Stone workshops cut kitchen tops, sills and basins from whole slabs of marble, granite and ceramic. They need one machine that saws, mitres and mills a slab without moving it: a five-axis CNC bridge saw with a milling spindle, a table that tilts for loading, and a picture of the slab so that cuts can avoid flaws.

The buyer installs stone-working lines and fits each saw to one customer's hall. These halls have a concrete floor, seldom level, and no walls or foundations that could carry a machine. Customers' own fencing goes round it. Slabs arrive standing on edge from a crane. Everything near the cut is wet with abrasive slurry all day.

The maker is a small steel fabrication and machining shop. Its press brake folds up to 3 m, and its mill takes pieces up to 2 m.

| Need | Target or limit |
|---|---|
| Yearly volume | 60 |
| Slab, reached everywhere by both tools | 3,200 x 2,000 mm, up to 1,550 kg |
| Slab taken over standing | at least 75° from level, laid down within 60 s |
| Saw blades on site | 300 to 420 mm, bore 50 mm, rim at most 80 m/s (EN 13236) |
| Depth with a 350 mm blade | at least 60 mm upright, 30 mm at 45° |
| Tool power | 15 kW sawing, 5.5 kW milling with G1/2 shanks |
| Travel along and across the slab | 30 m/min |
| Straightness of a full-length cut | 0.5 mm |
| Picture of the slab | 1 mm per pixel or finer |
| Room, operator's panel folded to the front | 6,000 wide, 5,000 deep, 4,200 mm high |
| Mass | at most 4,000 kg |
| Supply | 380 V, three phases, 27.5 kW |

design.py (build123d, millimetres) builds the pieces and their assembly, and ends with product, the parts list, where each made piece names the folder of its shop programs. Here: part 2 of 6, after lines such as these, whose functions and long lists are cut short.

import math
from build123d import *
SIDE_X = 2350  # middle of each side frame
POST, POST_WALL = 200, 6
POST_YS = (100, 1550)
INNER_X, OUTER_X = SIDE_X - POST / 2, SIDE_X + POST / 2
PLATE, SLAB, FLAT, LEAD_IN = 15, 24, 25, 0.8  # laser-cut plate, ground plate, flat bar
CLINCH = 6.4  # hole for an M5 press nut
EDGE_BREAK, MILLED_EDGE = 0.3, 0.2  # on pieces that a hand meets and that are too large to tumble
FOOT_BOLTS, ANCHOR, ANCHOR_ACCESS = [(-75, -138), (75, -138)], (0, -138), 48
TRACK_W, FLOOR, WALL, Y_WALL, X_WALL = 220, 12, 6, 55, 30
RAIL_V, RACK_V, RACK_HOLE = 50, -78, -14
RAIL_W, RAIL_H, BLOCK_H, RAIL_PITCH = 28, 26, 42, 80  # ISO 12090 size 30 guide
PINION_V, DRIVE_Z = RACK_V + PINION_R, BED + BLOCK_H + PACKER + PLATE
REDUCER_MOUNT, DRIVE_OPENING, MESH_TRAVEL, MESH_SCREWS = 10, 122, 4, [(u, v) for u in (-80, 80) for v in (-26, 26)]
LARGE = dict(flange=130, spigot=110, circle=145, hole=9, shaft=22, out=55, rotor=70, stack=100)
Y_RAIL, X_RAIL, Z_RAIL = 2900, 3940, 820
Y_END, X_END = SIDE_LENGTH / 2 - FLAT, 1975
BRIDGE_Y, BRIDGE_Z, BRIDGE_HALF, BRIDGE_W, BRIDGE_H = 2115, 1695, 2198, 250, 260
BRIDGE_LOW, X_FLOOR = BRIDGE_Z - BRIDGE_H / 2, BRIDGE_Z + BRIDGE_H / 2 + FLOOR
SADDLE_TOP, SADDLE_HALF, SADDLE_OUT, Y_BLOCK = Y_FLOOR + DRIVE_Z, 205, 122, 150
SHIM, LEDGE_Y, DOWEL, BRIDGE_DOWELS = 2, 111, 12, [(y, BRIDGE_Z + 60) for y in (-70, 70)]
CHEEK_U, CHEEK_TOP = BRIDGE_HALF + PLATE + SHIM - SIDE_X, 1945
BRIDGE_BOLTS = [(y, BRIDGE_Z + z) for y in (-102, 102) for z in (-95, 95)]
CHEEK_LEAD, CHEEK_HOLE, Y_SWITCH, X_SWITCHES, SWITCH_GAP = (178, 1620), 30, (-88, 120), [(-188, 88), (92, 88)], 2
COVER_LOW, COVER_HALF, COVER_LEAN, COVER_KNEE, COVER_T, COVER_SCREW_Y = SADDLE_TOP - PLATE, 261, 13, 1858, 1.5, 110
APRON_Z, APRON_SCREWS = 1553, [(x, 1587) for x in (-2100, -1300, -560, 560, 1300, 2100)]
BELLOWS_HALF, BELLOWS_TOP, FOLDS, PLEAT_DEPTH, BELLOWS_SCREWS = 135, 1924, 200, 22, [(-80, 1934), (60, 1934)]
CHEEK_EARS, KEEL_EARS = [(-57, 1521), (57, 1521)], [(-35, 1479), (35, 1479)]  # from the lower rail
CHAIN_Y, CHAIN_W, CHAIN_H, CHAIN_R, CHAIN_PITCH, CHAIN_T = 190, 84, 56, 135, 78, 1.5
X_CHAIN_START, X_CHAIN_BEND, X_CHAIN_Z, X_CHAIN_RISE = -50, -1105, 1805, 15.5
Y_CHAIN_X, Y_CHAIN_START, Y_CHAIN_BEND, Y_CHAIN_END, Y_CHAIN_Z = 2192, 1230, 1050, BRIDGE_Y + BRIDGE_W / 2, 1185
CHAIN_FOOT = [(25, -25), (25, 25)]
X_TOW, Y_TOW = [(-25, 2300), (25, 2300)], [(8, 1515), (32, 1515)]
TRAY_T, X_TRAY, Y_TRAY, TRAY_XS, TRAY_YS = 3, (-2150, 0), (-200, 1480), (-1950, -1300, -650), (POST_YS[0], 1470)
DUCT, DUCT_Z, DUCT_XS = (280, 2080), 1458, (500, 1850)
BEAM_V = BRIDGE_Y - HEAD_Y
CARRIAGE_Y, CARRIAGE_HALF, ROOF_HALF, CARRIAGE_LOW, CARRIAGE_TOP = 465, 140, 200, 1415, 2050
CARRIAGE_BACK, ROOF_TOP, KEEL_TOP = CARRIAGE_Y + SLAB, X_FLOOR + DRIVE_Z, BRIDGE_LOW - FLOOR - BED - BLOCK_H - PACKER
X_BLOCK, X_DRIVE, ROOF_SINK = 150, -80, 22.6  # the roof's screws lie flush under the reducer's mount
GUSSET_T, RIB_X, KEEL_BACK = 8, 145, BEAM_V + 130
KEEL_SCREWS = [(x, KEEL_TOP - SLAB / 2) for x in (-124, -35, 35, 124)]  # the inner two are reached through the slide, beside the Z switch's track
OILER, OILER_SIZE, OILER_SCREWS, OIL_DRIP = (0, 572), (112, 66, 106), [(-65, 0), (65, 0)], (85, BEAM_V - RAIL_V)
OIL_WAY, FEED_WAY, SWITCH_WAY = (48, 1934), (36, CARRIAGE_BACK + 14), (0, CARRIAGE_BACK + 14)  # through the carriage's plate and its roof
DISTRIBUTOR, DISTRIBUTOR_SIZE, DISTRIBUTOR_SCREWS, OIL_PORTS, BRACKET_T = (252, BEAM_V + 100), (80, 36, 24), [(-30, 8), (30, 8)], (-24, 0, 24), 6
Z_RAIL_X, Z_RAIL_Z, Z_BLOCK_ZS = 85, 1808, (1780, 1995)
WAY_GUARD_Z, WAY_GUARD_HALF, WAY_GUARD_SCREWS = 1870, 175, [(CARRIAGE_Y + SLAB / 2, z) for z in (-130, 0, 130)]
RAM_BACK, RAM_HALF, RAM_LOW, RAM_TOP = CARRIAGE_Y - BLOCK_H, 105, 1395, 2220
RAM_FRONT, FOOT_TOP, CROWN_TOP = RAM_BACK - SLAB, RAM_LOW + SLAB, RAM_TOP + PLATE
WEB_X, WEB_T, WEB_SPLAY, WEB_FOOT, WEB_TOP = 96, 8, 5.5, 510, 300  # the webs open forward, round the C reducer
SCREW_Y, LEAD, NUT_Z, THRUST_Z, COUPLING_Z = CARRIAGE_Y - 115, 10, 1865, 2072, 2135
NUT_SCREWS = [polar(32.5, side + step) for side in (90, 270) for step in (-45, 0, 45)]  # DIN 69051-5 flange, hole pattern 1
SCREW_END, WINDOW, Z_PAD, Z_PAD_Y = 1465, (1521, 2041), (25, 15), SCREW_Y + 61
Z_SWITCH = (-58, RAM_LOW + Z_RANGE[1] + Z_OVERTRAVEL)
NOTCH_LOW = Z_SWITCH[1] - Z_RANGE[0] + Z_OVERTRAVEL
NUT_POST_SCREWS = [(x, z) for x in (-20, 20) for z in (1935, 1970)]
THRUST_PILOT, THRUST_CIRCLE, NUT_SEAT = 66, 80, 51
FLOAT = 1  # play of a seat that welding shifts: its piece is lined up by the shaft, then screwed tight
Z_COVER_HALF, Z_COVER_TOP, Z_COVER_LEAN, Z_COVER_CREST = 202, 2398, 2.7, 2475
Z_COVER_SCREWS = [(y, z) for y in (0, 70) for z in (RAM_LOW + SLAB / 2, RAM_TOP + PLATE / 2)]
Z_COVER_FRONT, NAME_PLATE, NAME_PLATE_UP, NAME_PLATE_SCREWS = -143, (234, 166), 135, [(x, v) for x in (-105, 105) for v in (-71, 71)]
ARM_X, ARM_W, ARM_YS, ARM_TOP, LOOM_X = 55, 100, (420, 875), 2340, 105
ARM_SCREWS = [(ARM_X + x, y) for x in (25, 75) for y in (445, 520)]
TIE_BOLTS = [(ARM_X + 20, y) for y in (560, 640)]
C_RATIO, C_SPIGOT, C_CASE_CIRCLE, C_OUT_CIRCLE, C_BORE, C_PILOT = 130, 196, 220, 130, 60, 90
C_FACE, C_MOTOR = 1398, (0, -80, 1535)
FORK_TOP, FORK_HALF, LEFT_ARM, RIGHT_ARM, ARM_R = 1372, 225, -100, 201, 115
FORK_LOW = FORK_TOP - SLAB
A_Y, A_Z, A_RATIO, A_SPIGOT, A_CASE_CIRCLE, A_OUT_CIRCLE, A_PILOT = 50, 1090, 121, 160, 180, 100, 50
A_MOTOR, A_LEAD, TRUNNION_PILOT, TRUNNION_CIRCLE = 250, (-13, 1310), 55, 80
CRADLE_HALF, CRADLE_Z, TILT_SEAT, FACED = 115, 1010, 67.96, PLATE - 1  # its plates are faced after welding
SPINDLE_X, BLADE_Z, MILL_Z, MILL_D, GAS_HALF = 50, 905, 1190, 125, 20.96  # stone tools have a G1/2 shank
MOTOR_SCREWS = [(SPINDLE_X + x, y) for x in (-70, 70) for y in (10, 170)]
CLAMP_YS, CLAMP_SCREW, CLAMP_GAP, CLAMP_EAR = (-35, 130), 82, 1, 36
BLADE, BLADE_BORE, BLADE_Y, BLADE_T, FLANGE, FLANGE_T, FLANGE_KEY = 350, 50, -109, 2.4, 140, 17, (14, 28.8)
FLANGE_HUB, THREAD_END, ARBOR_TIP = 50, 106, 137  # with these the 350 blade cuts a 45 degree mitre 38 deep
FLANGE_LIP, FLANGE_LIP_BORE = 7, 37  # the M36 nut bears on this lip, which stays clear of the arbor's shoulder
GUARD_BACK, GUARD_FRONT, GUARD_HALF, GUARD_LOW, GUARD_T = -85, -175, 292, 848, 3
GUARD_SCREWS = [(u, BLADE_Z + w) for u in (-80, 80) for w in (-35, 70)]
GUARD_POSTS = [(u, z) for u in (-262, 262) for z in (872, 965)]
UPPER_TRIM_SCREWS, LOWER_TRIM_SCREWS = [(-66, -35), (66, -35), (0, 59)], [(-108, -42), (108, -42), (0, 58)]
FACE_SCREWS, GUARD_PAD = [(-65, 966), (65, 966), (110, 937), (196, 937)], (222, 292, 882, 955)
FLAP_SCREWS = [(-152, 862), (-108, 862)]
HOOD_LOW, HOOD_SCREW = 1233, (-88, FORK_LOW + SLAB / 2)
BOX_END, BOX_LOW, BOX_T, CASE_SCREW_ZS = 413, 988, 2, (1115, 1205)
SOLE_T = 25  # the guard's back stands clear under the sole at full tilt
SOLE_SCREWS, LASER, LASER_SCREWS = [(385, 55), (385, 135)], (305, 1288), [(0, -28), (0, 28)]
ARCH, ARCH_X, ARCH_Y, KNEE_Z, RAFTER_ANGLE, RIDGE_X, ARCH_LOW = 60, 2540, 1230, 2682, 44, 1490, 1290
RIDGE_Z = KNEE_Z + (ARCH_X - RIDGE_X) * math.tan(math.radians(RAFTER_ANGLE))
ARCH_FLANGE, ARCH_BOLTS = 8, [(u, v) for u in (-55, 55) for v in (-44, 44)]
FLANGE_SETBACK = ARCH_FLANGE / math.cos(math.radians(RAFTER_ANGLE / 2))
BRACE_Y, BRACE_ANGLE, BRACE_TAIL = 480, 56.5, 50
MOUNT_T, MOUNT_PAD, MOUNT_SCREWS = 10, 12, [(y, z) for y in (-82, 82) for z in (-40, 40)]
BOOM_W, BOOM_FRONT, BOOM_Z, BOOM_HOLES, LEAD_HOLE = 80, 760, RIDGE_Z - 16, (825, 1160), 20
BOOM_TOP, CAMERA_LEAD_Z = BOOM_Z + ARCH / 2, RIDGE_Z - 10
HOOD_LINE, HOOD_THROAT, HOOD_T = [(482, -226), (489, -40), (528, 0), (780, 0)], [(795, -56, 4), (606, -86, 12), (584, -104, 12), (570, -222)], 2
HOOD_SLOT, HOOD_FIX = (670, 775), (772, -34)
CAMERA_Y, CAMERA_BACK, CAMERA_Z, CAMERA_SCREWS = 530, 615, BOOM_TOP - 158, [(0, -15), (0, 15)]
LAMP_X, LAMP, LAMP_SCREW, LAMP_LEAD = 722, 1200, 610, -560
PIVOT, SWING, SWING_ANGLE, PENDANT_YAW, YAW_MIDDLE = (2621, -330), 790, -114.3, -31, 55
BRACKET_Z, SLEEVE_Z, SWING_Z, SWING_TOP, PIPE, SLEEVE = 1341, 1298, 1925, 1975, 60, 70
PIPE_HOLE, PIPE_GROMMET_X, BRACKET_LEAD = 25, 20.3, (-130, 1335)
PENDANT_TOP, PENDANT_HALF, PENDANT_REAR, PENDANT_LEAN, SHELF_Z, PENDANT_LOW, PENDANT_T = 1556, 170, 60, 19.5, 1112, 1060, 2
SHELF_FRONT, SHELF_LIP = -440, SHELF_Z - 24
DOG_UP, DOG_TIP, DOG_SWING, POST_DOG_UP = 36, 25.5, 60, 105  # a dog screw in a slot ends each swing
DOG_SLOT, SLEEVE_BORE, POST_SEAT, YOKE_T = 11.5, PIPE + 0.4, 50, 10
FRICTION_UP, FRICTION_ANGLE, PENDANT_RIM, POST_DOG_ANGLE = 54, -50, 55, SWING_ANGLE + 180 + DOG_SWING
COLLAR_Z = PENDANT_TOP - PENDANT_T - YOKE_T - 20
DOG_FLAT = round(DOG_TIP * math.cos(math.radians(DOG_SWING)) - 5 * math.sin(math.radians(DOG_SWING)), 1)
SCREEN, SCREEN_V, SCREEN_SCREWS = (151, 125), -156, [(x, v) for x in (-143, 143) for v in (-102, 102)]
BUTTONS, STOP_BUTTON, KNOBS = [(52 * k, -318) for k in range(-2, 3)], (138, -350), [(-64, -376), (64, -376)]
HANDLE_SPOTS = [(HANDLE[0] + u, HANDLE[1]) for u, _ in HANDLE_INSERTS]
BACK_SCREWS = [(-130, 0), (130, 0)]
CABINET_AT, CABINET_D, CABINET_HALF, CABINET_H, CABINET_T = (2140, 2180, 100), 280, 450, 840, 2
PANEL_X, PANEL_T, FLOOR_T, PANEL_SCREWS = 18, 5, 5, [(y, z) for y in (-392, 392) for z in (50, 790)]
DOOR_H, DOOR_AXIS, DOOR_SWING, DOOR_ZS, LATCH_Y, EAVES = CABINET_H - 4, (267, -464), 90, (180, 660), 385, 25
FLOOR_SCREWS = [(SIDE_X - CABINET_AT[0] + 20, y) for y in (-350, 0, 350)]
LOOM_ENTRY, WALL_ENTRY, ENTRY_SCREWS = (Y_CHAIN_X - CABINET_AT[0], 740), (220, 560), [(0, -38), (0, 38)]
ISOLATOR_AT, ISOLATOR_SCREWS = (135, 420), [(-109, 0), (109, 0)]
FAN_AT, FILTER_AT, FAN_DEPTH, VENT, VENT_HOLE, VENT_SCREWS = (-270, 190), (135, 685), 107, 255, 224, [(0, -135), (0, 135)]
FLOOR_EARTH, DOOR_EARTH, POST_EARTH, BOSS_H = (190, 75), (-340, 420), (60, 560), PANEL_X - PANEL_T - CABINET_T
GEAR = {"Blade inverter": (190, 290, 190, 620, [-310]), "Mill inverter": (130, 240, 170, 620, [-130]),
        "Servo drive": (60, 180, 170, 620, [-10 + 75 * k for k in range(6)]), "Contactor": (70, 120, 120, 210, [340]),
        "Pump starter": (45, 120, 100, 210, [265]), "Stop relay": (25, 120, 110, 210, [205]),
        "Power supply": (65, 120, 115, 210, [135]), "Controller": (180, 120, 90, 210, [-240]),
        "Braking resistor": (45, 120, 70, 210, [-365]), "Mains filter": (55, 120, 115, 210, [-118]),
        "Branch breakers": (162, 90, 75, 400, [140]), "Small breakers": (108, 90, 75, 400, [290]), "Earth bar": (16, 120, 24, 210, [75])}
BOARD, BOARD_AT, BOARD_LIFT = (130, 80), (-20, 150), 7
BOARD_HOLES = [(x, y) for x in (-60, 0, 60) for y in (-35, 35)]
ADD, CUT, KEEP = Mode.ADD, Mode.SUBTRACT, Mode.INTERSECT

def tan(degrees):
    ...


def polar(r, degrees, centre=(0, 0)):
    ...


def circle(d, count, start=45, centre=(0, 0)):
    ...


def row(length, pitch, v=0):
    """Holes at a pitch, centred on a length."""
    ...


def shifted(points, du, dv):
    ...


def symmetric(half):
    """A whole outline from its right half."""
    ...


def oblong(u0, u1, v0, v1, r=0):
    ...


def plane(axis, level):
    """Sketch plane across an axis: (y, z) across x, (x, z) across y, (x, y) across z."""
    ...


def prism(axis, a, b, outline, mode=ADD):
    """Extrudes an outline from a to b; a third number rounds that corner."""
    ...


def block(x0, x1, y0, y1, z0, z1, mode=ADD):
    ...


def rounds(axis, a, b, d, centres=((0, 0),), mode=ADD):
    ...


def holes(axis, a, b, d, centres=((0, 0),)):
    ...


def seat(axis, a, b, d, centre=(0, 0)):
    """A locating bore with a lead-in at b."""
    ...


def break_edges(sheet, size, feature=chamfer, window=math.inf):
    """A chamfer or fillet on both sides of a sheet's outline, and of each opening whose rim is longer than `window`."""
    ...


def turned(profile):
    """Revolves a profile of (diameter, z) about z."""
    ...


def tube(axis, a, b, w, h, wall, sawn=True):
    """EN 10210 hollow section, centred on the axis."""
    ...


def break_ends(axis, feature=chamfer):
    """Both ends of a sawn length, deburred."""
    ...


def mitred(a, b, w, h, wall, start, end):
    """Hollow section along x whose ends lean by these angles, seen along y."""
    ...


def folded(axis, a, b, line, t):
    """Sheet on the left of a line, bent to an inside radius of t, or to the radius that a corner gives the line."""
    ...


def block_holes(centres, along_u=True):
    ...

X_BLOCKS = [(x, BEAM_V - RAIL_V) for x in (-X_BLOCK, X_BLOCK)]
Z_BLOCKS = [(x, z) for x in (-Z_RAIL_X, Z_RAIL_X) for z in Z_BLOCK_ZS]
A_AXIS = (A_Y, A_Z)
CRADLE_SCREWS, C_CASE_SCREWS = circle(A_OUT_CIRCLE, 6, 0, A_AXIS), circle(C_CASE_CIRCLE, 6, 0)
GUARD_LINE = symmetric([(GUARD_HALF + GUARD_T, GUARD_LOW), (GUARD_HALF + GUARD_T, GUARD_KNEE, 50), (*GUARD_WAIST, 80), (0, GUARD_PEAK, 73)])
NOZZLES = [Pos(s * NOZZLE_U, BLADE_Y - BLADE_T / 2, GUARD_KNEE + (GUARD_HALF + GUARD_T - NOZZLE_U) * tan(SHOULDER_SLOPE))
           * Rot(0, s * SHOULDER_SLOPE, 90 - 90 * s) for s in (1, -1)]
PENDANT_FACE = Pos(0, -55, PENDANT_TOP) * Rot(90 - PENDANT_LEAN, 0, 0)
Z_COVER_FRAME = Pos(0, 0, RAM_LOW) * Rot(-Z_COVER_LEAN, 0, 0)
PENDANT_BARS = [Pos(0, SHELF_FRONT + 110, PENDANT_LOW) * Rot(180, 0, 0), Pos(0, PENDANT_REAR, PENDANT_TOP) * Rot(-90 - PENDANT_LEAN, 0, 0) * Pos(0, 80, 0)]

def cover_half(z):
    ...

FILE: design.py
def make_end_cover(edge=EDGE_BREAK):
    with BuildPart() as p:
        folded("y", -COVER_HALF, COVER_HALF, [(CHEEK_U, CHEEK_TOP), (CHEEK_U + 24, CHEEK_TOP), (SADDLE_OUT, COVER_KNEE), (SADDLE_OUT, COVER_LOW)], COVER_T)
        prism("x", -POST, POST, symmetric([(cover_half(z), z) for z in (COVER_LOW, CHEEK_TOP + 5)]), KEEP)
        holes("z", CHEEK_TOP, CHEEK_TOP + 5, 6, [(CHEEK_U + PLATE / 2, s * COVER_SCREW_Y) for s in (1, -1)])
        holes("x", SADDLE_OUT, POST, 6, [(s * COVER_SCREW_Y, COVER_LOW + PLATE / 2) for s in (1, -1)])
        break_edges(p.part, edge, fillet)
    return p.part


def make_end_cover_face(edge=EDGE_BREAK):
    slant = 1 / math.cos(math.radians(COVER_LEAN))
    top, knee = (CHEEK_TOP + COVER_T - COVER_LOW) * slant, (COVER_KNEE + 1 - COVER_LOW) * slant
    with BuildPart() as p:
        prism("y", -COVER_T / 2, COVER_T / 2, [(CHEEK_U, 0), (SADDLE_OUT + COVER_T, 0), (SADDLE_OUT + COVER_T, knee, 3), (CHEEK_U + 24, top), (CHEEK_U, top)])
        break_edges(p.part, edge)
    return p.part


def make_bridge_beam():
    with BuildPart() as p:
        tube("x", -BRIDGE_HALF, BRIDGE_HALF, BRIDGE_W, BRIDGE_H, 8)
        holes("y", 0, -BRIDGE_W, 6, shifted(APRON_SCREWS, 0, -BRIDGE_Z))
    return p.part


def make_bridge_flange():
    with BuildPart() as p:
        prism("x", 0, PLATE, oblong(-BRIDGE_W / 2, BRIDGE_W / 2, -BRIDGE_H / 2, BRIDGE_H / 2, 3))
        holes("x", 0, PLATE, DOWEL, shifted(BRIDGE_DOWELS, 0, -BRIDGE_Z))
        holes("x", 0, PLATE, 16, shifted(BRIDGE_BOLTS, 0, -BRIDGE_Z))
        holes("x", 0, PLATE, 110)
    return p.part


def make_lower_rail_seat():
    with BuildPart() as p:
        block(-X_END, X_END, -25, 25, -FLOOR, 0)
        holes("z", -FLOOR, 0, 8, row(X_RAIL, RAIL_PITCH))
    return p.part


def make_apron():
    with BuildPart() as p:
        tube("x", -BRIDGE_HALF - 12, BRIDGE_HALF + 12, 20, 100, 2)  # a tube, as the brake is too short
        holes("y", 0, 10, 8, shifted(APRON_SCREWS, 0, -APRON_Z))
        holes("y", 0, -10, 12.5, shifted(APRON_SCREWS, 0, -APRON_Z))
    return p.part


def chain_tray(span, start):
    with BuildPart() as p:
        block(*span, -50, 50, -TRAY_T, 30 - TRAY_T)
        block(*span, TRAY_T - 50, 50 - TRAY_T, 0, 30, CUT)
        break_ends("x")
        holes("z", -TRAY_T, 0, 5.5, shifted(CHAIN_FOOT, start, 0))
    return p.part


def make_x_tray():
    return chain_tray(X_TRAY, X_CHAIN_START)


def make_y_tray():
    return chain_tray(Y_TRAY, Y_CHAIN_START)


def make_tray_bracket():
    with BuildPart() as p:
        prism("x", -5, 5, [(0, 0), (105, 0), (105, -15), (15, -120), (0, -120)])
    return p.part


def make_cable_duct():
    with BuildPart() as p:
        tube("x", *DUCT, 100, 100, 2)
    return p.part


def make_tow_plate():
    with BuildPart() as p:
        prism("x", 0, 8, oblong(-4, 60, 1498, BRIDGE_LOW + 110, 3))
        holes("x", 0, 8, 5, Y_TOW)
    return p.part


# ---------------------------------------------------------------- carriage
def make_carriage_plate(edge=MILLED_EDGE):
    with BuildPart() as p:
        block(-CARRIAGE_HALF, CARRIAGE_HALF, CARRIAGE_Y, CARRIAGE_BACK, CARRIAGE_LOW, CARRIAGE_TOP)
        holes("y", CARRIAGE_Y, CARRIAGE_BACK, 11, block_holes(Z_BLOCKS, False) + KEEL_SCREWS + NUT_POST_SCREWS)
        holes("y", CARRIAGE_Y, CARRIAGE_BACK, 12, [Z_SWITCH])
        holes("y", CARRIAGE_Y, CARRIAGE_BACK, 16, symmetric([OIL_WAY]))
        for s in (1, -1):
            holes("x", s * CARRIAGE_HALF, s * (CARRIAGE_HALF - 11), 5, shifted(WAY_GUARD_SCREWS, 0, WAY_GUARD_Z))
        break_edges(p.part, edge, fillet)
    return p.part


def make_z_way_guard(edge=EDGE_BREAK):
    """Laps the slide's edge, and keeps the spray off the Z blocks"""
    with BuildPart() as p:
        folded("z", -WAY_GUARD_HALF, WAY_GUARD_HALF, [(CARRIAGE_HALF, CARRIAGE_BACK - 2), (CARRIAGE_HALF, CARRIAGE_Y - 25), (RAM_HALF + 4, RAM_FRONT + 10)], 2)
        holes("x", CARRIAGE_HALF, CARRIAGE_HALF + 2, 6, WAY_GUARD_SCREWS)
        break_edges(p.part, edge)
    return p.part


def make_carriage_roof(edge=EDGE_BREAK):
    drive = (X_DRIVE, BEAM_V - PINION_V)
    with BuildPart() as p:
        block(-ROOF_HALF, ROOF_HALF, CARRIAGE_BACK, BEAM_V + BELLOWS_HALF, -PLATE, 0)
        holes("z", -PLATE, 0, DRIVE_OPENING, [drive])
        holes("z", -PLATE, 0, 10, shifted(MESH_SCREWS, *drive))
        holes("z", -PLATE, 0, 9, [SWITCH_WAY, FEED_WAY])
        with Locations(*block_holes(X_BLOCKS)):
            CounterSinkHole(5.5, ROOF_SINK / 2, counter_sink_angle=90)
        holes("z", -PLATE, 0, 6, shifted(OILER_SCREWS, *OILER))
        holes("z", -PLATE, 0, 12, shifted(X_SWITCHES, 0, BEAM_V))
        holes("z", -PLATE, 0, 4.5, [OIL_DRIP])
        break_edges(p.part, edge)
    return p.part


def make_carriage_gusset():
    end = BEAM_V - 22
    with BuildPart() as p:
        prism("x", -GUSSET_T / 2, GUSSET_T / 2, [(CARRIAGE_BACK, 0), (end, 0), (end, 68, 6), (end - 40, 72), (end - 60, 90, 10), (CARRIAGE_BACK, 96)])
    return p.part


def make_bellows_bar():
    with BuildPart() as p:
        prism("x", -5, 5, [(-92, ROOF_TOP), (72, ROOF_TOP), (72, CHEEK_TOP, 4), (-92, CHEEK_TOP, 4)])
        holes("x", -5, 5, 5, BELLOWS_SCREWS)
    return p.part


def make_roof_skirt(edge=EDGE_BREAK):
    """Keeps the spray out of the X trough, between the two bellows."""
    with BuildPart() as p:
        prism("y", 0, 3, [(-ROOF_HALF, 0), (-ROOF_HALF, -62, 4), (ROOF_HALF, -62, 4), (ROOF_HALF, 0)])
        break_edges(p.part, edge)
    return p.part


def make_carriage_keel(edge=MILLED_EDGE):
    with BuildPart() as p:
        block(-ROOF_HALF, ROOF_HALF, CARRIAGE_BACK, KEEL_BACK, -SLAB, 0)
        holes("z", -SLAB, 0, 11, block_holes(X_BLOCKS))
        holes("y", CARRIAGE_BACK, CARRIAGE_BACK + 22, 10, shifted(KEEL_SCREWS, 0, -KEEL_TOP))
        for s in (1, -1):
            holes("x", s * ROOF_HALF, s * (ROOF_HALF - 13), 5, shifted(KEEL_EARS, BEAM_V - RAIL_V, -KEEL_TOP))
        break_edges(p.part, edge, fillet)
    return p.part


def make_keel_rib():
    with BuildPart() as p:
        prism("x", -5, 5, [(CARRIAGE_BACK + 2, 0), (KEEL_BACK, 0), (KEEL_BACK - 20, -44), (CARRIAGE_BACK + 2, -48)])
    return p.part


def make_keel_bracket():
    with BuildPart() as p:
        prism("z", 0, BRACKET_T, oblong(-100, 62, -22, 26, 5))
        holes("z", 0, BRACKET_T, 6, DISTRIBUTOR_SCREWS)
    return p.part


def make_nut_post():
    with BuildPart() as p:
        block(-35, 35, CARRIAGE_Y - FLAT, CARRIAGE_Y, NUT_Z - SLAB - 10, 1990)
        holes("y", CARRIAGE_Y - FLAT, CARRIAGE_Y, 10, NUT_POST_SCREWS)
    return p.part


def make_nut_shelf():
    with BuildPart() as p:
        block(-40, 40, -42, CARRIAGE_Y - FLAT - SCREW_Y, -SLAB, 0)
        seat("z", -SLAB, 0, NUT_SEAT)
        holes("z", -SLAB, 0, 8, NUT_SCREWS + [(0, Z_PAD_Y - SCREW_Y)])
    return p.part


# ---------------------------------------------------------------- Z slide
def make_slide_plate(edge=MILLED_EDGE):
    notch = [(-46, NOTCH_LOW + 44, 4), (-71, NOTCH_LOW + 44, 12), (-71, NOTCH_LOW, 12), (-46, NOTCH_LOW, 4)]
    with BuildPart() as p:
        block(-RAM_HALF, RAM_HALF, RAM_FRONT, RAM_BACK, RAM_LOW, RAM_TOP)
        prism("y", RAM_FRONT, RAM_BACK, oblong(-46, 46, *WINDOW, 12) + notch, CUT)  # way for the nut's shelf
        holes("y", RAM_FRONT, RAM_BACK, 20, KEEL_SCREWS[1:3])  # the keel's screws go in here
        holes("y", RAM_FRONT, RAM_BACK, 8, [(s * Z_RAIL_X, Z_RAIL_Z + z) for z, _ in row(Z_RAIL, RAIL_PITCH) for s in (1, -1)])
        break_edges(p.part, edge, fillet)
    return p.part


def make_slide_foot(edge=MILLED_EDGE):
    with BuildPart() as p:
        prism("z", RAM_LOW, FOOT_TOP, symmetric([(Z_COVER_HALF - 48, -132), (Z_COVER_HALF, -80), (Z_COVER_HALF, 95), (RAM_HALF, RAM_FRONT)]))
        seat("z", RAM_LOW, FOOT_TOP, C_SPIGOT)
        holes("z", RAM_LOW, FOOT_TOP, 36, [(0, SCREW_Y)])  # the ball screw goes in from below
        holes("z", RAM_LOW, FOOT_TOP, 10, C_CASE_SCREWS)
        for s in (1, -1):
            holes("x", s * Z_COVER_HALF, s * (Z_COVER_HALF - 13), 5, Z_COVER_SCREWS[::2])
        break_edges(p.part, edge, fillet)
    return p.part


def make_slide_web():
    with BuildPart() as p:
        prism("x", -WEB_T / 2, WEB_T / 2, [(-WEB_FOOT, FOOT_TOP), (0, FOOT_TOP), (0, RAM_TOP), (-WEB_TOP, RAM_TOP), (-WEB_TOP, 1800), (-WEB_FOOT, 1480)])
    return p.part


def make_thrust_shelf():
    half, back, deep = WEB_X - WEB_T / 2 - 0.1, RAM_FRONT - SCREW_Y, 104
    with BuildPart() as p:
        prism("z", 0, PLATE, symmetric([(half + deep * tan(WEB_SPLAY), back - deep), (half, back)]))
        seat("z", PLATE, 0, THRUST_PILOT)
        holes("z", 0, PLATE, 6, circle(THRUST_CIRCLE, 4))
    return p.part


def make_slide_crown(edge=MILLED_EDGE):
    with BuildPart() as p:
        prism("z", RAM_TOP, CROWN_TOP, [*oblong(-Z_COVER_HALF, Z_COVER_HALF, -48, 200)[:3], (ARM_X + ARM_W, 330), (ARM_X + ARM_W, 540, 6), (ARM_X, 540, 6), (-RAM_HALF, RAM_BACK + 10), (-Z_COVER_HALF, 200)])
        seat("z", RAM_TOP, CROWN_TOP, LARGE["spigot"], (0, SCREW_Y))
        holes("z", RAM_TOP, CROWN_TOP, 8, circle(LARGE["circle"], 4, 45, (0, SCREW_Y)) + ARM_SCREWS)
        prism("z", RAM_TOP, CROWN_TOP, oblong(LOOM_X - 50, LOOM_X + 50, -30, 30, 15), CUT)
        for s in (1, -1):
            holes("x", s * Z_COVER_HALF, s * (Z_COVER_HALF - 13), 5, Z_COVER_SCREWS[1::2])
        break_edges(p.part, edge, fillet)
    return p.part


def make_thrust_housing():
    pilot = THRUST_PILOT - FLOAT
    with BuildPart() as p:  # seat for two 7205 bearings
        turned([(53, 0.3), (92, 0.3), (92, 12), (pilot, 12), (pilot, 35), (pilot - 2, 36), (45, 36), (45, 30), (52, 30), (52, 0.8)])
        holes("z", 0, 12, 7, circle(THRUST_CIRCLE, 4))
    return p.part


def make_thrust_cap():
    with BuildPart() as p:
        turned([(45, -6), (92, -6), (92, 0), (45, 0)])
        holes("z", -6, 0, 7, circle(THRUST_CIRCLE, 4))
    return p.part


def make_cable_arm(edge=EDGE_BREAK):
    with BuildPart() as p:
        folded("y", *ARM_YS, [(ARM_X, ARM_TOP), (ARM_X, CROWN_TOP), (ARM_X + ARM_W, CROWN_TOP), (ARM_X + ARM_W, ARM_TOP)], 3)
        holes("z", CROWN_TOP, CROWN_TOP + 3, 9, ARM_SCREWS)
        holes("z", CROWN_TOP, CROWN_TOP + 3, 6.6, TIE_BOLTS)
        holes("x", ARM_X, ARM_X + 3, 5.5, shifted(X_TOW, BEAM_V + CHAIN_Y, 0))
        break_edges(p.part, edge)
    return p.part


def make_cable_shelf():
    with BuildPart() as p:
        prism("z", ARM_TOP, ARM_TOP + 3, oblong(ARM_X + 0.5, 216, 645, 930, 6))
    return p.part


def make_z_cover(edge=EDGE_BREAK):
    with BuildPart() as upright:
        folded("z", -50, 1200, symmetric([(Z_COVER_HALF, 230), (Z_COVER_HALF, -92), (Z_COVER_HALF - 45, Z_COVER_FRONT)]), 2)
        holes("y", Z_COVER_FRONT, Z_COVER_FRONT - 2, 4.5, shifted(NAME_PLATE_SCREWS, 0, NAME_PLATE_UP))
    with BuildPart() as p:
        add(Z_COVER_FRAME * upright.part)
        prism("x", -300, 300, [(-200, RAM_LOW - 3), (100, RAM_LOW - 3), (100, RAM_TOP), (205, RAM_TOP), (205, 2600), (-200, 2600)], KEEP)
        prism("y", -300, 300, symmetric([(300, 1300), (300, Z_COVER_TOP), (132, Z_COVER_TOP), (117, Z_COVER_CREST, 8)]), KEEP)
        holes("x", -300, 300, 6, Z_COVER_SCREWS)
        break_edges(p.part, edge, fillet)
    return p.part


def make_name_plate(edge=EDGE_BREAK):
    with BuildPart() as p:
        with BuildSketch():
            RectangleRounded(*NAME_PLATE, 14)
        extrude(amount=1.5)
        holes("z", 0, 1.5, 4.5, NAME_PLATE_SCREWS)
        break_edges(p.part, edge)
    return p.part


# ---------------------------------------------------------------- fork
def make_swivel_neck():
    high, pilot = C_FACE - FORK_TOP, C_PILOT - 0.04
    with BuildPart() as p:
        turned([(C_BORE, -5), (pilot - 2, -5), (pilot, -4), (pilot, 0), (190, 0), (190, high), (pilot, high), (pilot, high + 4), (pilot - 2, high + 5), (C_BORE, high + 5)])
        holes("z", 0, high, 11, circle(C_OUT_CIRCLE, 6, 30))
    return p.part


def make_fork_top(edge=MILLED_EDGE):
    with BuildPart() as p:
        block(-FORK_HALF, FORK_HALF, -104, 125, FORK_LOW, FORK_TOP)
        seat("z", FORK_LOW, FORK_TOP, C_PILOT)
        holes("z", FORK_LOW, FORK_TOP, 11, circle(C_OUT_CIRCLE, 6, 30))
        holes("z", FORK_LOW, FORK_TOP, 7, symmetric([(160, -80), (160, 100)]))  # hold it on the mill
        for s in (1, -1):
            holes("x", s * FORK_HALF, s * (FORK_HALF - 13), 5, [HOOD_SCREW])
        holes("x", -FORK_HALF, 13 - FORK_HALF, 5, shifted([HOOD_SCREW], 170, 0))
        break_edges(p.part, edge, fillet)
    return p.part


def fork_arm(bore, outside, screws):
    front, back = A_Y - ARM_R, A_Y + ARM_R
    with BuildPart() as p:
        prism("x", 0, SLAB, [(front, FORK_LOW), (front, A_Z), (back, A_Z), (back, FORK_LOW - 50), (118, FORK_LOW)])
        rounds("x", 0, SLAB, 2 * ARM_R, [A_AXIS])
        seat("x", SLAB - outside, outside, bore, A_AXIS)
        holes("x", 0, SLAB, 8, screws)
        holes("x", 0, SLAB, 7, [(front + 30, A_Z + 170), (back - 30, A_Z + 170)])  # hold it on the mill
        for edge, inward in ((front, 13), (back, -13)):
            holes("y", edge, edge + inward, 5, [(SLAB / 2, z) for z in CASE_SCREW_ZS])
    return p.part


def make_left_fork_arm():
    with BuildPart() as p:
        add(fork_arm(TRUNNION_PILOT, 0, circle(TRUNNION_CIRCLE, 3, 90, A_AXIS)))
        holes("x", 0, SLAB, 18, CRADLE_SCREWS)  # for the key
    return p.part


def make_right_fork_arm():
    with BuildPart() as p:
        add(fork_arm(A_SPIGOT, SLAB, circle(A_CASE_CIRCLE, 8, 0, A_AXIS)))
        holes("x", 0, SLAB, 24, [A_LEAD])
    return p.part


def make_trunnion():
    pilot = TRUNNION_PILOT - FLOAT
    with BuildPart() as p:  # journal for a 6008 bearing, which floats on it
        turned([(0, -10), (98, -10), (100, -9), (100, 0), (pilot, 0), (pilot, 24), (pilot - 2, 25), (46, 25), (46, 34.5), (39.99, 34.5), (39.99, 51), (38, 52), (0, 52)])
        holes("z", -10, 0, 9, circle(TRUNNION_CIRCLE, 3, 90))
    return p.part


def make_hood(edge=EDGE_BREAK):
    with BuildPart() as p:
        folded("z", HOOD_LOW, FORK_TOP, [(FORK_HALF, -70), (FORK_HALF, -110), (165, -160), (-165, -160), (-FORK_HALF, -110), (-FORK_HALF, 125)], 2)
        holes("y", -170, -155, 260, [(SPINDLE_X, 1145)])
        holes("x", -300, 300, 6, [HOOD_SCREW])
        holes("x", -300, 0, 6, shifted([HOOD_SCREW], 170, 0))
        break_edges(p.part, edge)
    return p.part


def make_pivot_cover(edge=EDGE_BREAK):
    lap = LEFT_ARM + SLAB - 2
    with BuildPart() as p:
        folded("z", 1042, 1295, [(lap, A_Y - ARM_R), (-219, A_Y - ARM_R), (-219, A_Y + ARM_R), (lap, A_Y + ARM_R)], BOX_T)
        holes("y", -200, 200, 6, [(LEFT_ARM + SLAB / 2, z) for z in CASE_SCREW_ZS])
        break_edges(p.part, edge)
    return p.part


DRIVE_BOX = [(A_Y + ARM_R, FORK_TOP - BOX_T), (A_Y + ARM_R, BOX_LOW), (-15, BOX_LOW), (A_Y - ARM_R, 1044), (A_Y - ARM_R, FORK_TOP - BOX_T)]


def drive_box_half(line):
    """Half of the box round the A servo, with a tab that laps the fork arm."""
    with BuildPart() as p:
        folded("x", RIGHT_ARM + 2, BOX_END, line, BOX_T)
        for low, high in ((900, A_Z + 5), (HOOD_LOW - 5, 1400)):
            block(RIGHT_ARM, FORK_HALF + 3, -200, 200, low, high, CUT)
        holes("y", -200, 200, 6, [(RIGHT_ARM + SLAB / 2, z) for z in CASE_SCREW_ZS])
    return p.part

def make_drive_box_front(edge=EDGE_BREAK):
    with BuildPart() as p:
        add(drive_box_half([(5, BOX_LOW), *DRIVE_BOX[2:], DRIVE_BOX[0]]))
        holes("y", -200, 0, CLINCH, shifted(LASER_SCREWS, *LASER))
        holes("y", -200, 0, 10, [LASER])
        break_edges(p.part, edge)
    return p.part


def make_drive_box_back(edge=EDGE_BREAK):
    with BuildPart() as p:
        add(drive_box_half([(A_Y + ARM_R, FORK_TOP), DRIVE_BOX[1], (5, BOX_LOW)]))
        holes("z", 900, BOX_LOW, CLINCH, SOLE_SCREWS)
        break_edges(p.part, edge)
    return p.part


def make_drive_box_end(edge=EDGE_BREAK):
    with BuildPart() as p:
        with BuildSketch(plane("x", BOX_END)):
            Polygon(*DRIVE_BOX[::-1], align=None)
            offset(amount=BOX_T)
        extrude(amount=BOX_T)
        break_edges(p.part, edge)
    return p.part


def make_drive_box_sole():
    with BuildPart() as p:
        block(245, BOX_END + BOX_T, 27, 167, -SOLE_T, 0)
        holes("z", -SOLE_T, 0, 6, SOLE_SCREWS)
    return p.part


# ---------------------------------------------------------------- cradle and guard
def make_cradle_base():
    with BuildPart() as p:
        block(SPINDLE_X - CRADLE_HALF, SPINDLE_X + CRADLE_HALF, -65, 195, CRADLE_Z, CRADLE_Z + FACED)
        holes("z", CRADLE_Z, CRADLE_Z + FACED, 13.5, MOTOR_SCREWS)
        holes("z", CRADLE_Z, CRADLE_Z + FACED, 7, [(SPINDLE_X + x, y) for x in (-45, 45) for y in (-5, 180)])  # hold it on the mill
    return p.part


def cradle_cheek(bore, outside, hole):
    with BuildPart() as p:
        prism("x", 0, FACED, [(-58, CRADLE_Z + FACED), (153, CRADLE_Z + FACED), (153, A_Z + 75, 8), (-58, A_Z + 75, 8)])
        seat("x", FACED - outside, outside, bore, A_AXIS)
        holes("x", 0, FACED, hole, CRADLE_SCREWS)
    return p.part


def make_left_cradle_cheek():
    return cradle_cheek(TILT_SEAT, 0, 14)  # a 6008 bearing is pressed in; the key passes the small holes


def make_right_cradle_cheek():
    return cradle_cheek(A_PILOT, FACED, 13.5)


def make_spindle_seat(bore=MILL_D):
    half = CRADLE_HALF - FACED
    with BuildPart() as p:
        block(-half, half, -SLAB / 2, SLAB / 2, CRADLE_Z + FACED - MILL_Z, -CLAMP_GAP)
        holes("y", -SLAB, SLAB, bore)
        holes("y", -SLAB, SLAB, 7, [(x, z) for x in (-75, 75) for z in (-60, -140)])  # hold it on the mill
        holes("z", -CLAMP_GAP, -22, 10, [(-CLAMP_SCREW, 0), (CLAMP_SCREW, 0)])
    return p.part


def make_spindle_cap():
    with BuildPart() as p:
        prism("y", -SLAB / 2, SLAB / 2, symmetric([(96, CLAMP_GAP), (96, CLAMP_EAR), (68, CLAMP_EAR, 12), (44, 82, 20)]))
        holes("y", -SLAB, SLAB, 6, [polar(72, angle) for angle in (50, 90, 130)])  # hold it on the mill
        holes("y", -SLAB, SLAB, MILL_D)
        holes("z", 0, CLAMP_EAR, 11, [(-CLAMP_SCREW, 0), (CLAMP_SCREW, 0)])
    return p.part


def make_inner_flange():
    with BuildPart() as p:
        turned([(BLADE_BORE, 0), (FLANGE, 0), (FLANGE, 8), (80, FLANGE_T), (BLADE_BORE + 1, FLANGE_T), (BLADE_BORE, FLANGE_T - 0.5)])
        block(0, FLANGE_KEY[1], -FLANGE_KEY[0] / 2, FLANGE_KEY[0] / 2, 0, FLANGE_T, CUT)  # DIN 6885 keyway
    return p.part


def make_outer_flange():
    with BuildPart() as p:
        turned([(BLADE_BORE, 1), (106, 1), (108, 0), (FLANGE, 0), (FLANGE, 8), (66, 18), (66, FLANGE_HUB - 1), (64, FLANGE_HUB),
                (FLANGE_LIP_BORE, FLANGE_HUB), (FLANGE_LIP_BORE, FLANGE_HUB - FLANGE_LIP), (BLADE_BORE, FLANGE_HUB - FLANGE_LIP)])
    return p.part


def make_guard_back(edge=EDGE_BREAK):
    with BuildPart() as p:
        prism("y", GUARD_BACK, GUARD_BACK - GUARD_T, GUARD_LINE)
        holes("y", 0, GUARD_FRONT, MILL_D + 3, [(0, MILL_Z)])
        holes("y", 0, GUARD_FRONT, 66, [(0, BLADE_Z)])
        holes("y", 0, GUARD_FRONT, 9, GUARD_SCREWS)
        break_edges(p.part, edge)
    return p.part


def make_guard_rim(edge=EDGE_BREAK):
    with BuildPart() as p:
        folded("y", GUARD_BACK - GUARD_T, GUARD_FRONT + GUARD_T, GUARD_LINE, GUARD_T)
        holes("x", -GUARD_HALF + 1, -GUARD_HALF - 5, 5.5, FLAP_SCREWS)
        with Locations(*NOZZLES):
            Cylinder(12.5 / 2, 10, mode=CUT)
        break_edges(p.part, edge)
    return p.part


def make_guard_post():
    length = GUARD_BACK - GUARD_FRONT - 2 * GUARD_T
    with BuildPart() as p:
        rounds("z", 0, -length, 14)
        holes("z", 0, -13, 5)
    return p.part


def make_guard_front(edge=EDGE_BREAK):
    with BuildPart() as p:
        prism("y", GUARD_FRONT, GUARD_FRONT + GUARD_T, GUARD_LINE)
        holes("y", 0, GUARD_FRONT, 84, [(0, MILL_Z)])
        holes("y", 0, GUARD_FRONT, 76, [(0, BLADE_Z)])
        holes("y", 0, GUARD_FRONT, 6, GUARD_POSTS)
        holes("y", 0, GUARD_FRONT, 4, shifted(UPPER_TRIM_SCREWS, 0, MILL_Z) + shifted(LOWER_TRIM_SCREWS, 0, BLADE_Z) + FACE_SCREWS)
        break_edges(p.part, edge)
    return p.part


def make_guard_pad():
    with BuildPart() as p:
        prism("y", GUARD_FRONT, GUARD_FRONT - 8, oblong(*GUARD_PAD, 4))
    return p.part


def make_upper_trim(edge=EDGE_BREAK):
    scroll = [(0, -98, 90), (78, -72, 25), (112, -96, 8), (98, -110, 4), (80, -96, 3), (70, -108, 6), (92, -126, 14), (120, -113, 20), (160, -115, 2), (108, -46, 80), (0, 135, 68)]
    with BuildPart() as p:
        prism("y", 0, -1.5, symmetric(scroll))
        holes("y", 0, -2, 102)
        holes("y", 0, -2, 4.5, UPPER_TRIM_SCREWS)
        break_edges(p.part, edge, window=100)
    return p.part


def make_lower_trim(edge=EDGE_BREAK):
    scroll = [(204, -55, 2), (186, -26, 20), (172, 10, 16), (140, 8, 10), (132, -10, 4), (152, -8, 4), (158, -28, 8), (100, -30, 30), (52, 72, 60)]
    with BuildPart() as p:
        prism("y", 0, -1.5, symmetric(scroll))
        holes("y", 0, -2, 96)
        holes("y", 0, -2, 4.5, LOWER_TRIM_SCREWS)
        break_edges(p.part, edge, window=100)
    return p.part


def make_splash_flap():
    with BuildPart() as p:
        prism("x", 0, -4, oblong(GUARD_FRONT, GUARD_BACK - 2, 755, 876, 3))
        holes("x", 0, -4, 5.5, FLAP_SCREWS)
    return p.part


def make_flap_strip():
    with BuildPart() as p:
        prism("x", 0, -3, oblong(GUARD_FRONT + 3, GUARD_BACK - 3, 851, 873, 2))
        holes("x", 0, -3, 5.5, FLAP_SCREWS)
    return p.part


# ---------------------------------------------------------------- arch
def make_arch_pad():
    with BuildPart() as p:
        prism("x", -MOUNT_PAD, 0, oblong(-100, 100, -60, 60, 6))
        holes("x", -MOUNT_PAD, 0, 10, MOUNT_SCREWS)
    return p.part


def make_arch_mount():
    with BuildPart() as p:
        prism("x", 0, MOUNT_T, oblong(-100, 100, -60, 60, 6))
        holes("x", 0, MOUNT_T, 12, MOUNT_SCREWS)
    return p.part


def make_arch_stub():
    with BuildPart() as p:
        tube("x", MOUNT_T, ARCH_X - ARCH / 2 - OUTER_X - MOUNT_PAD, 50, 50, 4)
    return p.part


def make_arch_leg():
    with BuildPart() as p:
        mitred(0, KNEE_Z - ARCH_LOW, ARCH, ARCH, 3, 0, (RAFTER_ANGLE - 90) / 2)
    return p.part


def make_arch_rafter():
    with BuildPart() as p:
        mitred(0, math.hypot(ARCH_X - RIDGE_X, RIDGE_Z - KNEE_Z) - FLANGE_SETBACK, ARCH, ARCH, 3, (RAFTER_ANGLE - 90) / 2, RAFTER_ANGLE / 2)
    return p.part


def make_arch_brace():
    with BuildPart() as p:
        mitred(-BRACE_TAIL, (ARCH_Y - ARCH / 2 - BRACE_Y) / math.cos(math.radians(BRACE_ANGLE)), ARCH, ARCH, 3, 0, BRACE_ANGLE)
    return p.part


def make_arch_flange():
    with BuildPart() as p:
        prism("z", 0, ARCH_FLANGE, oblong(-75, 75, -59, 59, 6))
        holes("z", 0, ARCH_FLANGE, 11, ARCH_BOLTS)
        holes("z", 0, ARCH_FLANGE, 40)
    return p.part


def make_arch_bar():
    half = RIDGE_X - FLANGE_SETBACK
    with BuildPart() as p:
        mitred(-half, half, ARCH, ARCH, 3, -RAFTER_ANGLE / 2, RAFTER_ANGLE / 2)
        holes("z", 0, -ARCH, 7, [(s * LAMP_X + u, 0) for s in (1, -1) for u in (-LAMP_SCREW, LAMP_SCREW)])
        holes("z", 0, -ARCH, 16, [(s * (LAMP_X + LAMP_LEAD), 0) for s in (1, -1)])
        holes("y", 0, -ARCH, LEAD_HOLE, [(0, CAMERA_LEAD_Z - RIDGE_Z)])
    return p.part


def make_camera_boom():
    with BuildPart() as p:
        tube("y", BOOM_FRONT, ARCH_Y - ARCH / 2, BOOM_W, ARCH, 4)
        holes("x", -BOOM_W, BOOM_W, 5, shifted([HOOD_FIX], 0, ARCH / 2))
        holes("z", 0, ARCH, LEAD_HOLE, [(0, y) for y in BOOM_HOLES])
    return p.part


def make_camera_housing(edge=EDGE_BREAK):
    with BuildPart() as p:
        folded("x", -BOOM_W / 2, BOOM_W / 2, HOOD_LINE, HOOD_T)
        break_edges(p.part, edge)
    return p.part


def make_camera_cheek(edge=EDGE_BREAK):
    with BuildPart() as p:
        prism("x", -HOOD_T / 2, HOOD_T / 2, shifted(HOOD_LINE[:1], -HOOD_T, 0) + [(y - HOOD_T, z + HOOD_T, 4) for y, z in HOOD_LINE[1:]] + HOOD_THROAT)
        with BuildSketch(Plane.YZ):
            with Locations((sum(HOOD_SLOT) / 2, HOOD_FIX[1])):
                SlotCenterToCenter(HOOD_SLOT[1] - HOOD_SLOT[0], 5.5)
        extrude(amount=HOOD_T, both=True, mode=CUT)
        break_edges(p.part, edge, window=100)
    return p.part


def make_camera_bracket():
    with BuildPart() as p:
        folded("x", -20, 20, [(BOOM_FRONT + 35, -4), (CAMERA_BACK, -4), (CAMERA_BACK, CAMERA_Z - BOOM_TOP - 27)], 3)
        holes("y", CAMERA_BACK, CAMERA_BACK + 3, 5.5, shifted(CAMERA_SCREWS, 0, CAMERA_Z - BOOM_TOP))
    return p.part


# ---------------------------------------------------------------- pendant
def make_pendant_bracket():
    with BuildPart() as p:
        tube("x", OUTER_X - PIVOT[0], 0, 50, 80, 4, sawn=False)
        holes("z", -50, 50, SLEEVE)
        holes("y", 0, 50, LEAD_HOLE, shifted([BRACKET_LEAD], 0, -BRACKET_Z))
    return p.part


def pivot_sleeve(height, dog, foot):
    with BuildPart() as p:
        turned([(SLEEVE, height - 1), (SLEEVE - 2, height), (SLEEVE_BORE + 2, height), (SLEEVE_BORE, height - 1), *foot])
        holes("x", 0, SLEEVE, 10, [(0, dog)])
    return p.part


def make_post_sleeve():
    with BuildPart() as p:
        add(pivot_sleeve(150, POST_DOG_UP, [(SLEEVE_BORE, POST_SEAT), (50, POST_SEAT), (50, 0), (SLEEVE - 1, 0), (SLEEVE, 0.5)]))
        with Locations(Rot(0, 0, 180 - POST_DOG_ANGLE) * Pos(SLEEVE / 2, 0, BRACKET_LEAD[1] - SLEEVE_Z) * Rot(0, 90, 0)):
            Cylinder(8, 30, mode=CUT)  # the lead comes in from the bracket
    return p.part


def make_pendant_sleeve():
    with BuildPart() as p:
        add(pivot_sleeve(68, DOG_UP, [(SLEEVE_BORE, 0), (SLEEVE, 0)]))
        with Locations(Rot(0, 0, FRICTION_ANGLE) * Pos(SLEEVE / 2, 0, FRICTION_UP) * Rot(0, 90, 0)):
            Cylinder(5, 20, mode=CUT)  # for the friction screw
    return p.part


def pivot_pipe(foot, dog, slot_angle):
    """A pipe that stands in its sleeve; its cable hole looks along +x."""
    with BuildPart() as p:
        rounds("z", foot, SWING_TOP - 3, PIPE)
        holes("z", foot, SWING_TOP, PIPE - 10)
        holes("x", 0, PIPE, PIPE_HOLE, [(0, SWING_Z)])
        with Locations(Rot(0, 0, slot_angle) * Pos(DOG_FLAT + 20, 0, dog)):
            Box(40, 80, DOG_SLOT, mode=CUT)
    return p.part


def make_pendant_post():
    return pivot_pipe(SLEEVE_Z + POST_SEAT, SLEEVE_Z + POST_DOG_UP, 180)


def make_pendant_drop():
    return pivot_pipe(COLLAR_Z - 1, PENDANT_TOP + DOG_UP, 90)


def make_pipe_cap():
    with BuildPart() as p:
        turned([(0, 0), (PIPE, 0), (PIPE, -3), (PIPE - 9.7, -3), (PIPE - 9.7, -14), (PIPE - 12, -16), (PIPE - 16, -16), (PIPE - 16, -3), (0, -3)])
    return p.part


def make_pendant_arm():
    with BuildPart() as p:
        tube("x", 0, SWING, 40, 90, 3, sawn=False)
        holes("z", -50, 50, PIPE, [(0, 0), (SWING, 0)])
    return p.part


def pendant_y(top_y, z):
    return top_y - (PENDANT_TOP - z) * tan(PENDANT_LEAN)


PENDANT_FRONT = [(PENDANT_REAR, PENDANT_TOP), (-55, PENDANT_TOP), (pendant_y(-55, SHELF_Z), SHELF_Z), (SHELF_FRONT, SHELF_Z), (SHELF_FRONT, SHELF_LIP)]
PENDANT_BACK = [(SHELF_FRONT + 45, SHELF_LIP), (SHELF_FRONT + 70, PENDANT_LOW), (pendant_y(PENDANT_REAR, PENDANT_LOW), PENDANT_LOW)]


def make_pendant_front(edge=EDGE_BREAK):
    with BuildPart() as p:
        folded("x", -PENDANT_HALF, PENDANT_HALF, PENDANT_FRONT, PENDANT_T)
        holes("z", PENDANT_TOP - 5, PENDANT_TOP, PIPE + 2)
        with Locations(PENDANT_FACE):
            with Locations((0, SCREEN_V)):
                Box(2 * SCREEN[0] - 32, 2 * SCREEN[1] - 28, 10, mode=CUT)
            with Locations(*shifted(SCREEN_SCREWS, 0, SCREEN_V)):
                Cylinder(4.5 / 2, 10, mode=CUT)
            with Locations(*BUTTONS, STOP_BUTTON, *KNOBS):
                Cylinder(22.5 / 2, 10, mode=CUT)  # IEC 60947-5-1 panel holes
        break_edges(p.part, edge)
    return p.part


def make_pendant_back(edge=EDGE_BREAK):
    with BuildPart() as p:
        folded("x", 1 - PENDANT_HALF, PENDANT_HALF - 1, [(SHELF_FRONT + 4, SHELF_LIP), *PENDANT_BACK, (pendant_y(PENDANT_REAR, PENDANT_TOP - 4), PENDANT_TOP - 4)], PENDANT_T)
        with Locations(*PENDANT_BARS):
            with Locations(*BACK_SCREWS):
                Cylinder(3, 10, mode=CUT)
        break_edges(p.part, edge)
    return p.part


def make_pendant_right_side(edge=EDGE_BREAK):
    with BuildPart() as p:
        prism("x", -1.5, 1.5, [(*corner, 4) for corner in PENDANT_FRONT + PENDANT_BACK])
        break_edges(p.part, edge)
    return p.part


def make_pendant_right_rim(edge=EDGE_BREAK):
    top, foot = PENDANT_FRONT[1:3]
    with BuildPart() as p:
        prism("x", -1, 1, [(*corner, 4) for corner in [top, foot] + shifted([foot, top], PENDANT_RIM, 0)])
        break_edges(p.part, edge)
    return p.part


def with_handle_holes(side):
    with BuildPart() as p:
        add(side)
        with Locations(*[PENDANT_FACE * Pos(0, *spot) * Rot(0, 90, 0) for spot in HANDLE_SPOTS]):
            Cylinder(3.3, 10, mode=CUT)
    return p.part


def make_pendant_left_side(edge=EDGE_BREAK):
    return with_handle_holes(make_pendant_right_side(edge))


def make_pendant_left_rim(edge=EDGE_BREAK):
    return with_handle_holes(make_pendant_right_rim(edge))


def make_pendant_yoke():
    with BuildPart() as p:
        prism("z", -YOKE_T, 0, oblong(-PENDANT_HALF, PENDANT_HALF, -49, 49, 2))  # takes the sleeve's moment to the sides
        holes("z", -YOKE_T, 0, PIPE + 2)
    return p.part


def make_pendant_bar():
    with BuildPart() as p:
        block(-PENDANT_HALF, PENDANT_HALF, -10, 10, -PENDANT_T - 6, -PENDANT_T)
        holes("z", -10, 0, 5, BACK_SCREWS)
    return p.part


# ---------------------------------------------------------------- cabinet
VENT_OPENING = oblong(-VENT_HOLE / 2, VENT_HOLE / 2, -VENT_HOLE / 2, VENT_HOLE / 2, 4)


def gear_screws(name):
    _, high, _, top, ys = GEAR[name]
    return [(y, z) for y in ys for z in (top + 9, top - high - 9)]


def make_cabinet_bearer():
    with BuildPart() as p:
        tube("y", POST_YS[1] + POST / 2 - CABINET_AT[1], CABINET_HALF - 20, 80, 80, 8)
        holes("z", 0, 50, 8, shifted(FLOOR_SCREWS, CABINET_AT[0] - SIDE_X, 0))
        holes("z", -50, 50, ANCHOR_ACCESS, [(-ANCHOR[0], POST_YS[1] - ANCHOR[1] - CABINET_AT[1])])  # lets drill, nut and socket down to the rear right floor anchor
    return p.part


def make_cabinet_shell(edge=EDGE_BREAK):
    half = CABINET_HALF
    with BuildPart() as p:
        folded("z", CABINET_T, CABINET_H - CABINET_T, [(CABINET_D, half - 24), (CABINET_D, half), (0, half), (0, -half), (CABINET_D, -half), (CABINET_D, 24 - half)], CABINET_T)
        prism("y", 0, half, shifted(VENT_OPENING, *FILTER_AT), CUT)
        holes("y", 0, half, 40, [ISOLATOR_AT])
        holes("y", 0, half, CLINCH, shifted(VENT_SCREWS, *FILTER_AT) + shifted(ISOLATOR_SCREWS, *ISOLATOR_AT))
        prism("y", 0, -half, shifted(oblong(-26, 26, -43, 43, 4), *WALL_ENTRY), CUT)
        prism("y", 0, -half, shifted(oblong(-43, 43, -26, 26, 4), *LOOM_ENTRY), CUT)
        holes("y", 0, -half, CLINCH, shifted([spot[::-1] for spot in ENTRY_SCREWS], *WALL_ENTRY) + shifted(ENTRY_SCREWS, *LOOM_ENTRY))
        break_edges(p.part, edge)
    return p.part


def make_cabinet_floor(edge=EDGE_BREAK):
    with BuildPart() as p:
        prism("z", -FLOOR_T, 0, oblong(0, CABINET_D, -CABINET_HALF, CABINET_HALF, 4))
        holes("z", -FLOOR_T, 0, 9, FLOOR_SCREWS)
        break_edges(p.part, edge)
    return p.part


def make_cabinet_roof(edge=EDGE_BREAK):
    """It has no opening, and drips clear of the door."""
    with BuildPart() as p:
        prism("z", -CABINET_T, 0, oblong(0, CABINET_D + EAVES, -CABINET_HALF, CABINET_HALF, 4))
        break_edges(p.part, edge)
    return p.part


def make_cabinet_door(edge=EDGE_BREAK):
    half = CABINET_HALF + 3
    with BuildPart() as p:
        folded("z", 0, DOOR_H, [(-13, half), (0, half), (0, -half), (-13, -half)], CABINET_T)
        holes("x", 0, 5, 22.5, [(LATCH_Y, z) for z in DOOR_ZS])
        prism("x", 0, 5, shifted(VENT_OPENING, *FAN_AT), CUT)
        holes("x", 0, 5, CLINCH, shifted(VENT_SCREWS, *FAN_AT))
        break_edges(p.part, edge)
    return p.part


def make_door_stiffener():
    with BuildPart() as p:
        tube("y", 50 - CABINET_HALF, CABINET_HALF - 50, 40, 20, 2)
    return p.part


def door_ring(x0, x1, half, margin, width):
    with BuildPart() as p:
        prism("x", x0, x1, oblong(-half, half, margin, CABINET_H - margin, 2))
        prism("x", x0, x1, oblong(width - half, half - width, margin + width, CABINET_H - margin - width, 2), CUT)
    return p.part


def make_gasket_ledge():
    return door_ring(-2 * CABINET_T, -CABINET_T, CABINET_HALF - 20, CABINET_T, 20)


def make_door_gasket():
    return door_ring(-CABINET_T, 3 - CABINET_T, CABINET_HALF - 25, 5, 13)  # the door seats on the shell's lips and squeezes it by a third


def make_panel_boss():
    with BuildPart() as p:
        rounds("z", 0, BOSS_H, 20)
        holes("z", 0, BOSS_H, 6)
    return p.part


def make_gear_panel():
    with BuildPart() as p:
        prism("x", -PANEL_T, 0, oblong(-407, 407, 30, 810, 4))
        holes("x", -PANEL_T, 0, 7, PANEL_SCREWS)
        holes("x", -PANEL_T, 0, 5, [spot for name in GEAR for spot in gear_screws(name)])
        holes("x", -PANEL_T, 0, 4.2, shifted(BOARD_HOLES, *BOARD_AT))
    return p.part


def make_output_board():
    with BuildPart() as p:
        block(-BOARD[0] / 2, BOARD[0] / 2, -BOARD[1] / 2, BOARD[1] / 2, 0, 1.6)
        holes("z", 0, 1.6, 3.2, BOARD_HOLES)
    return p.part
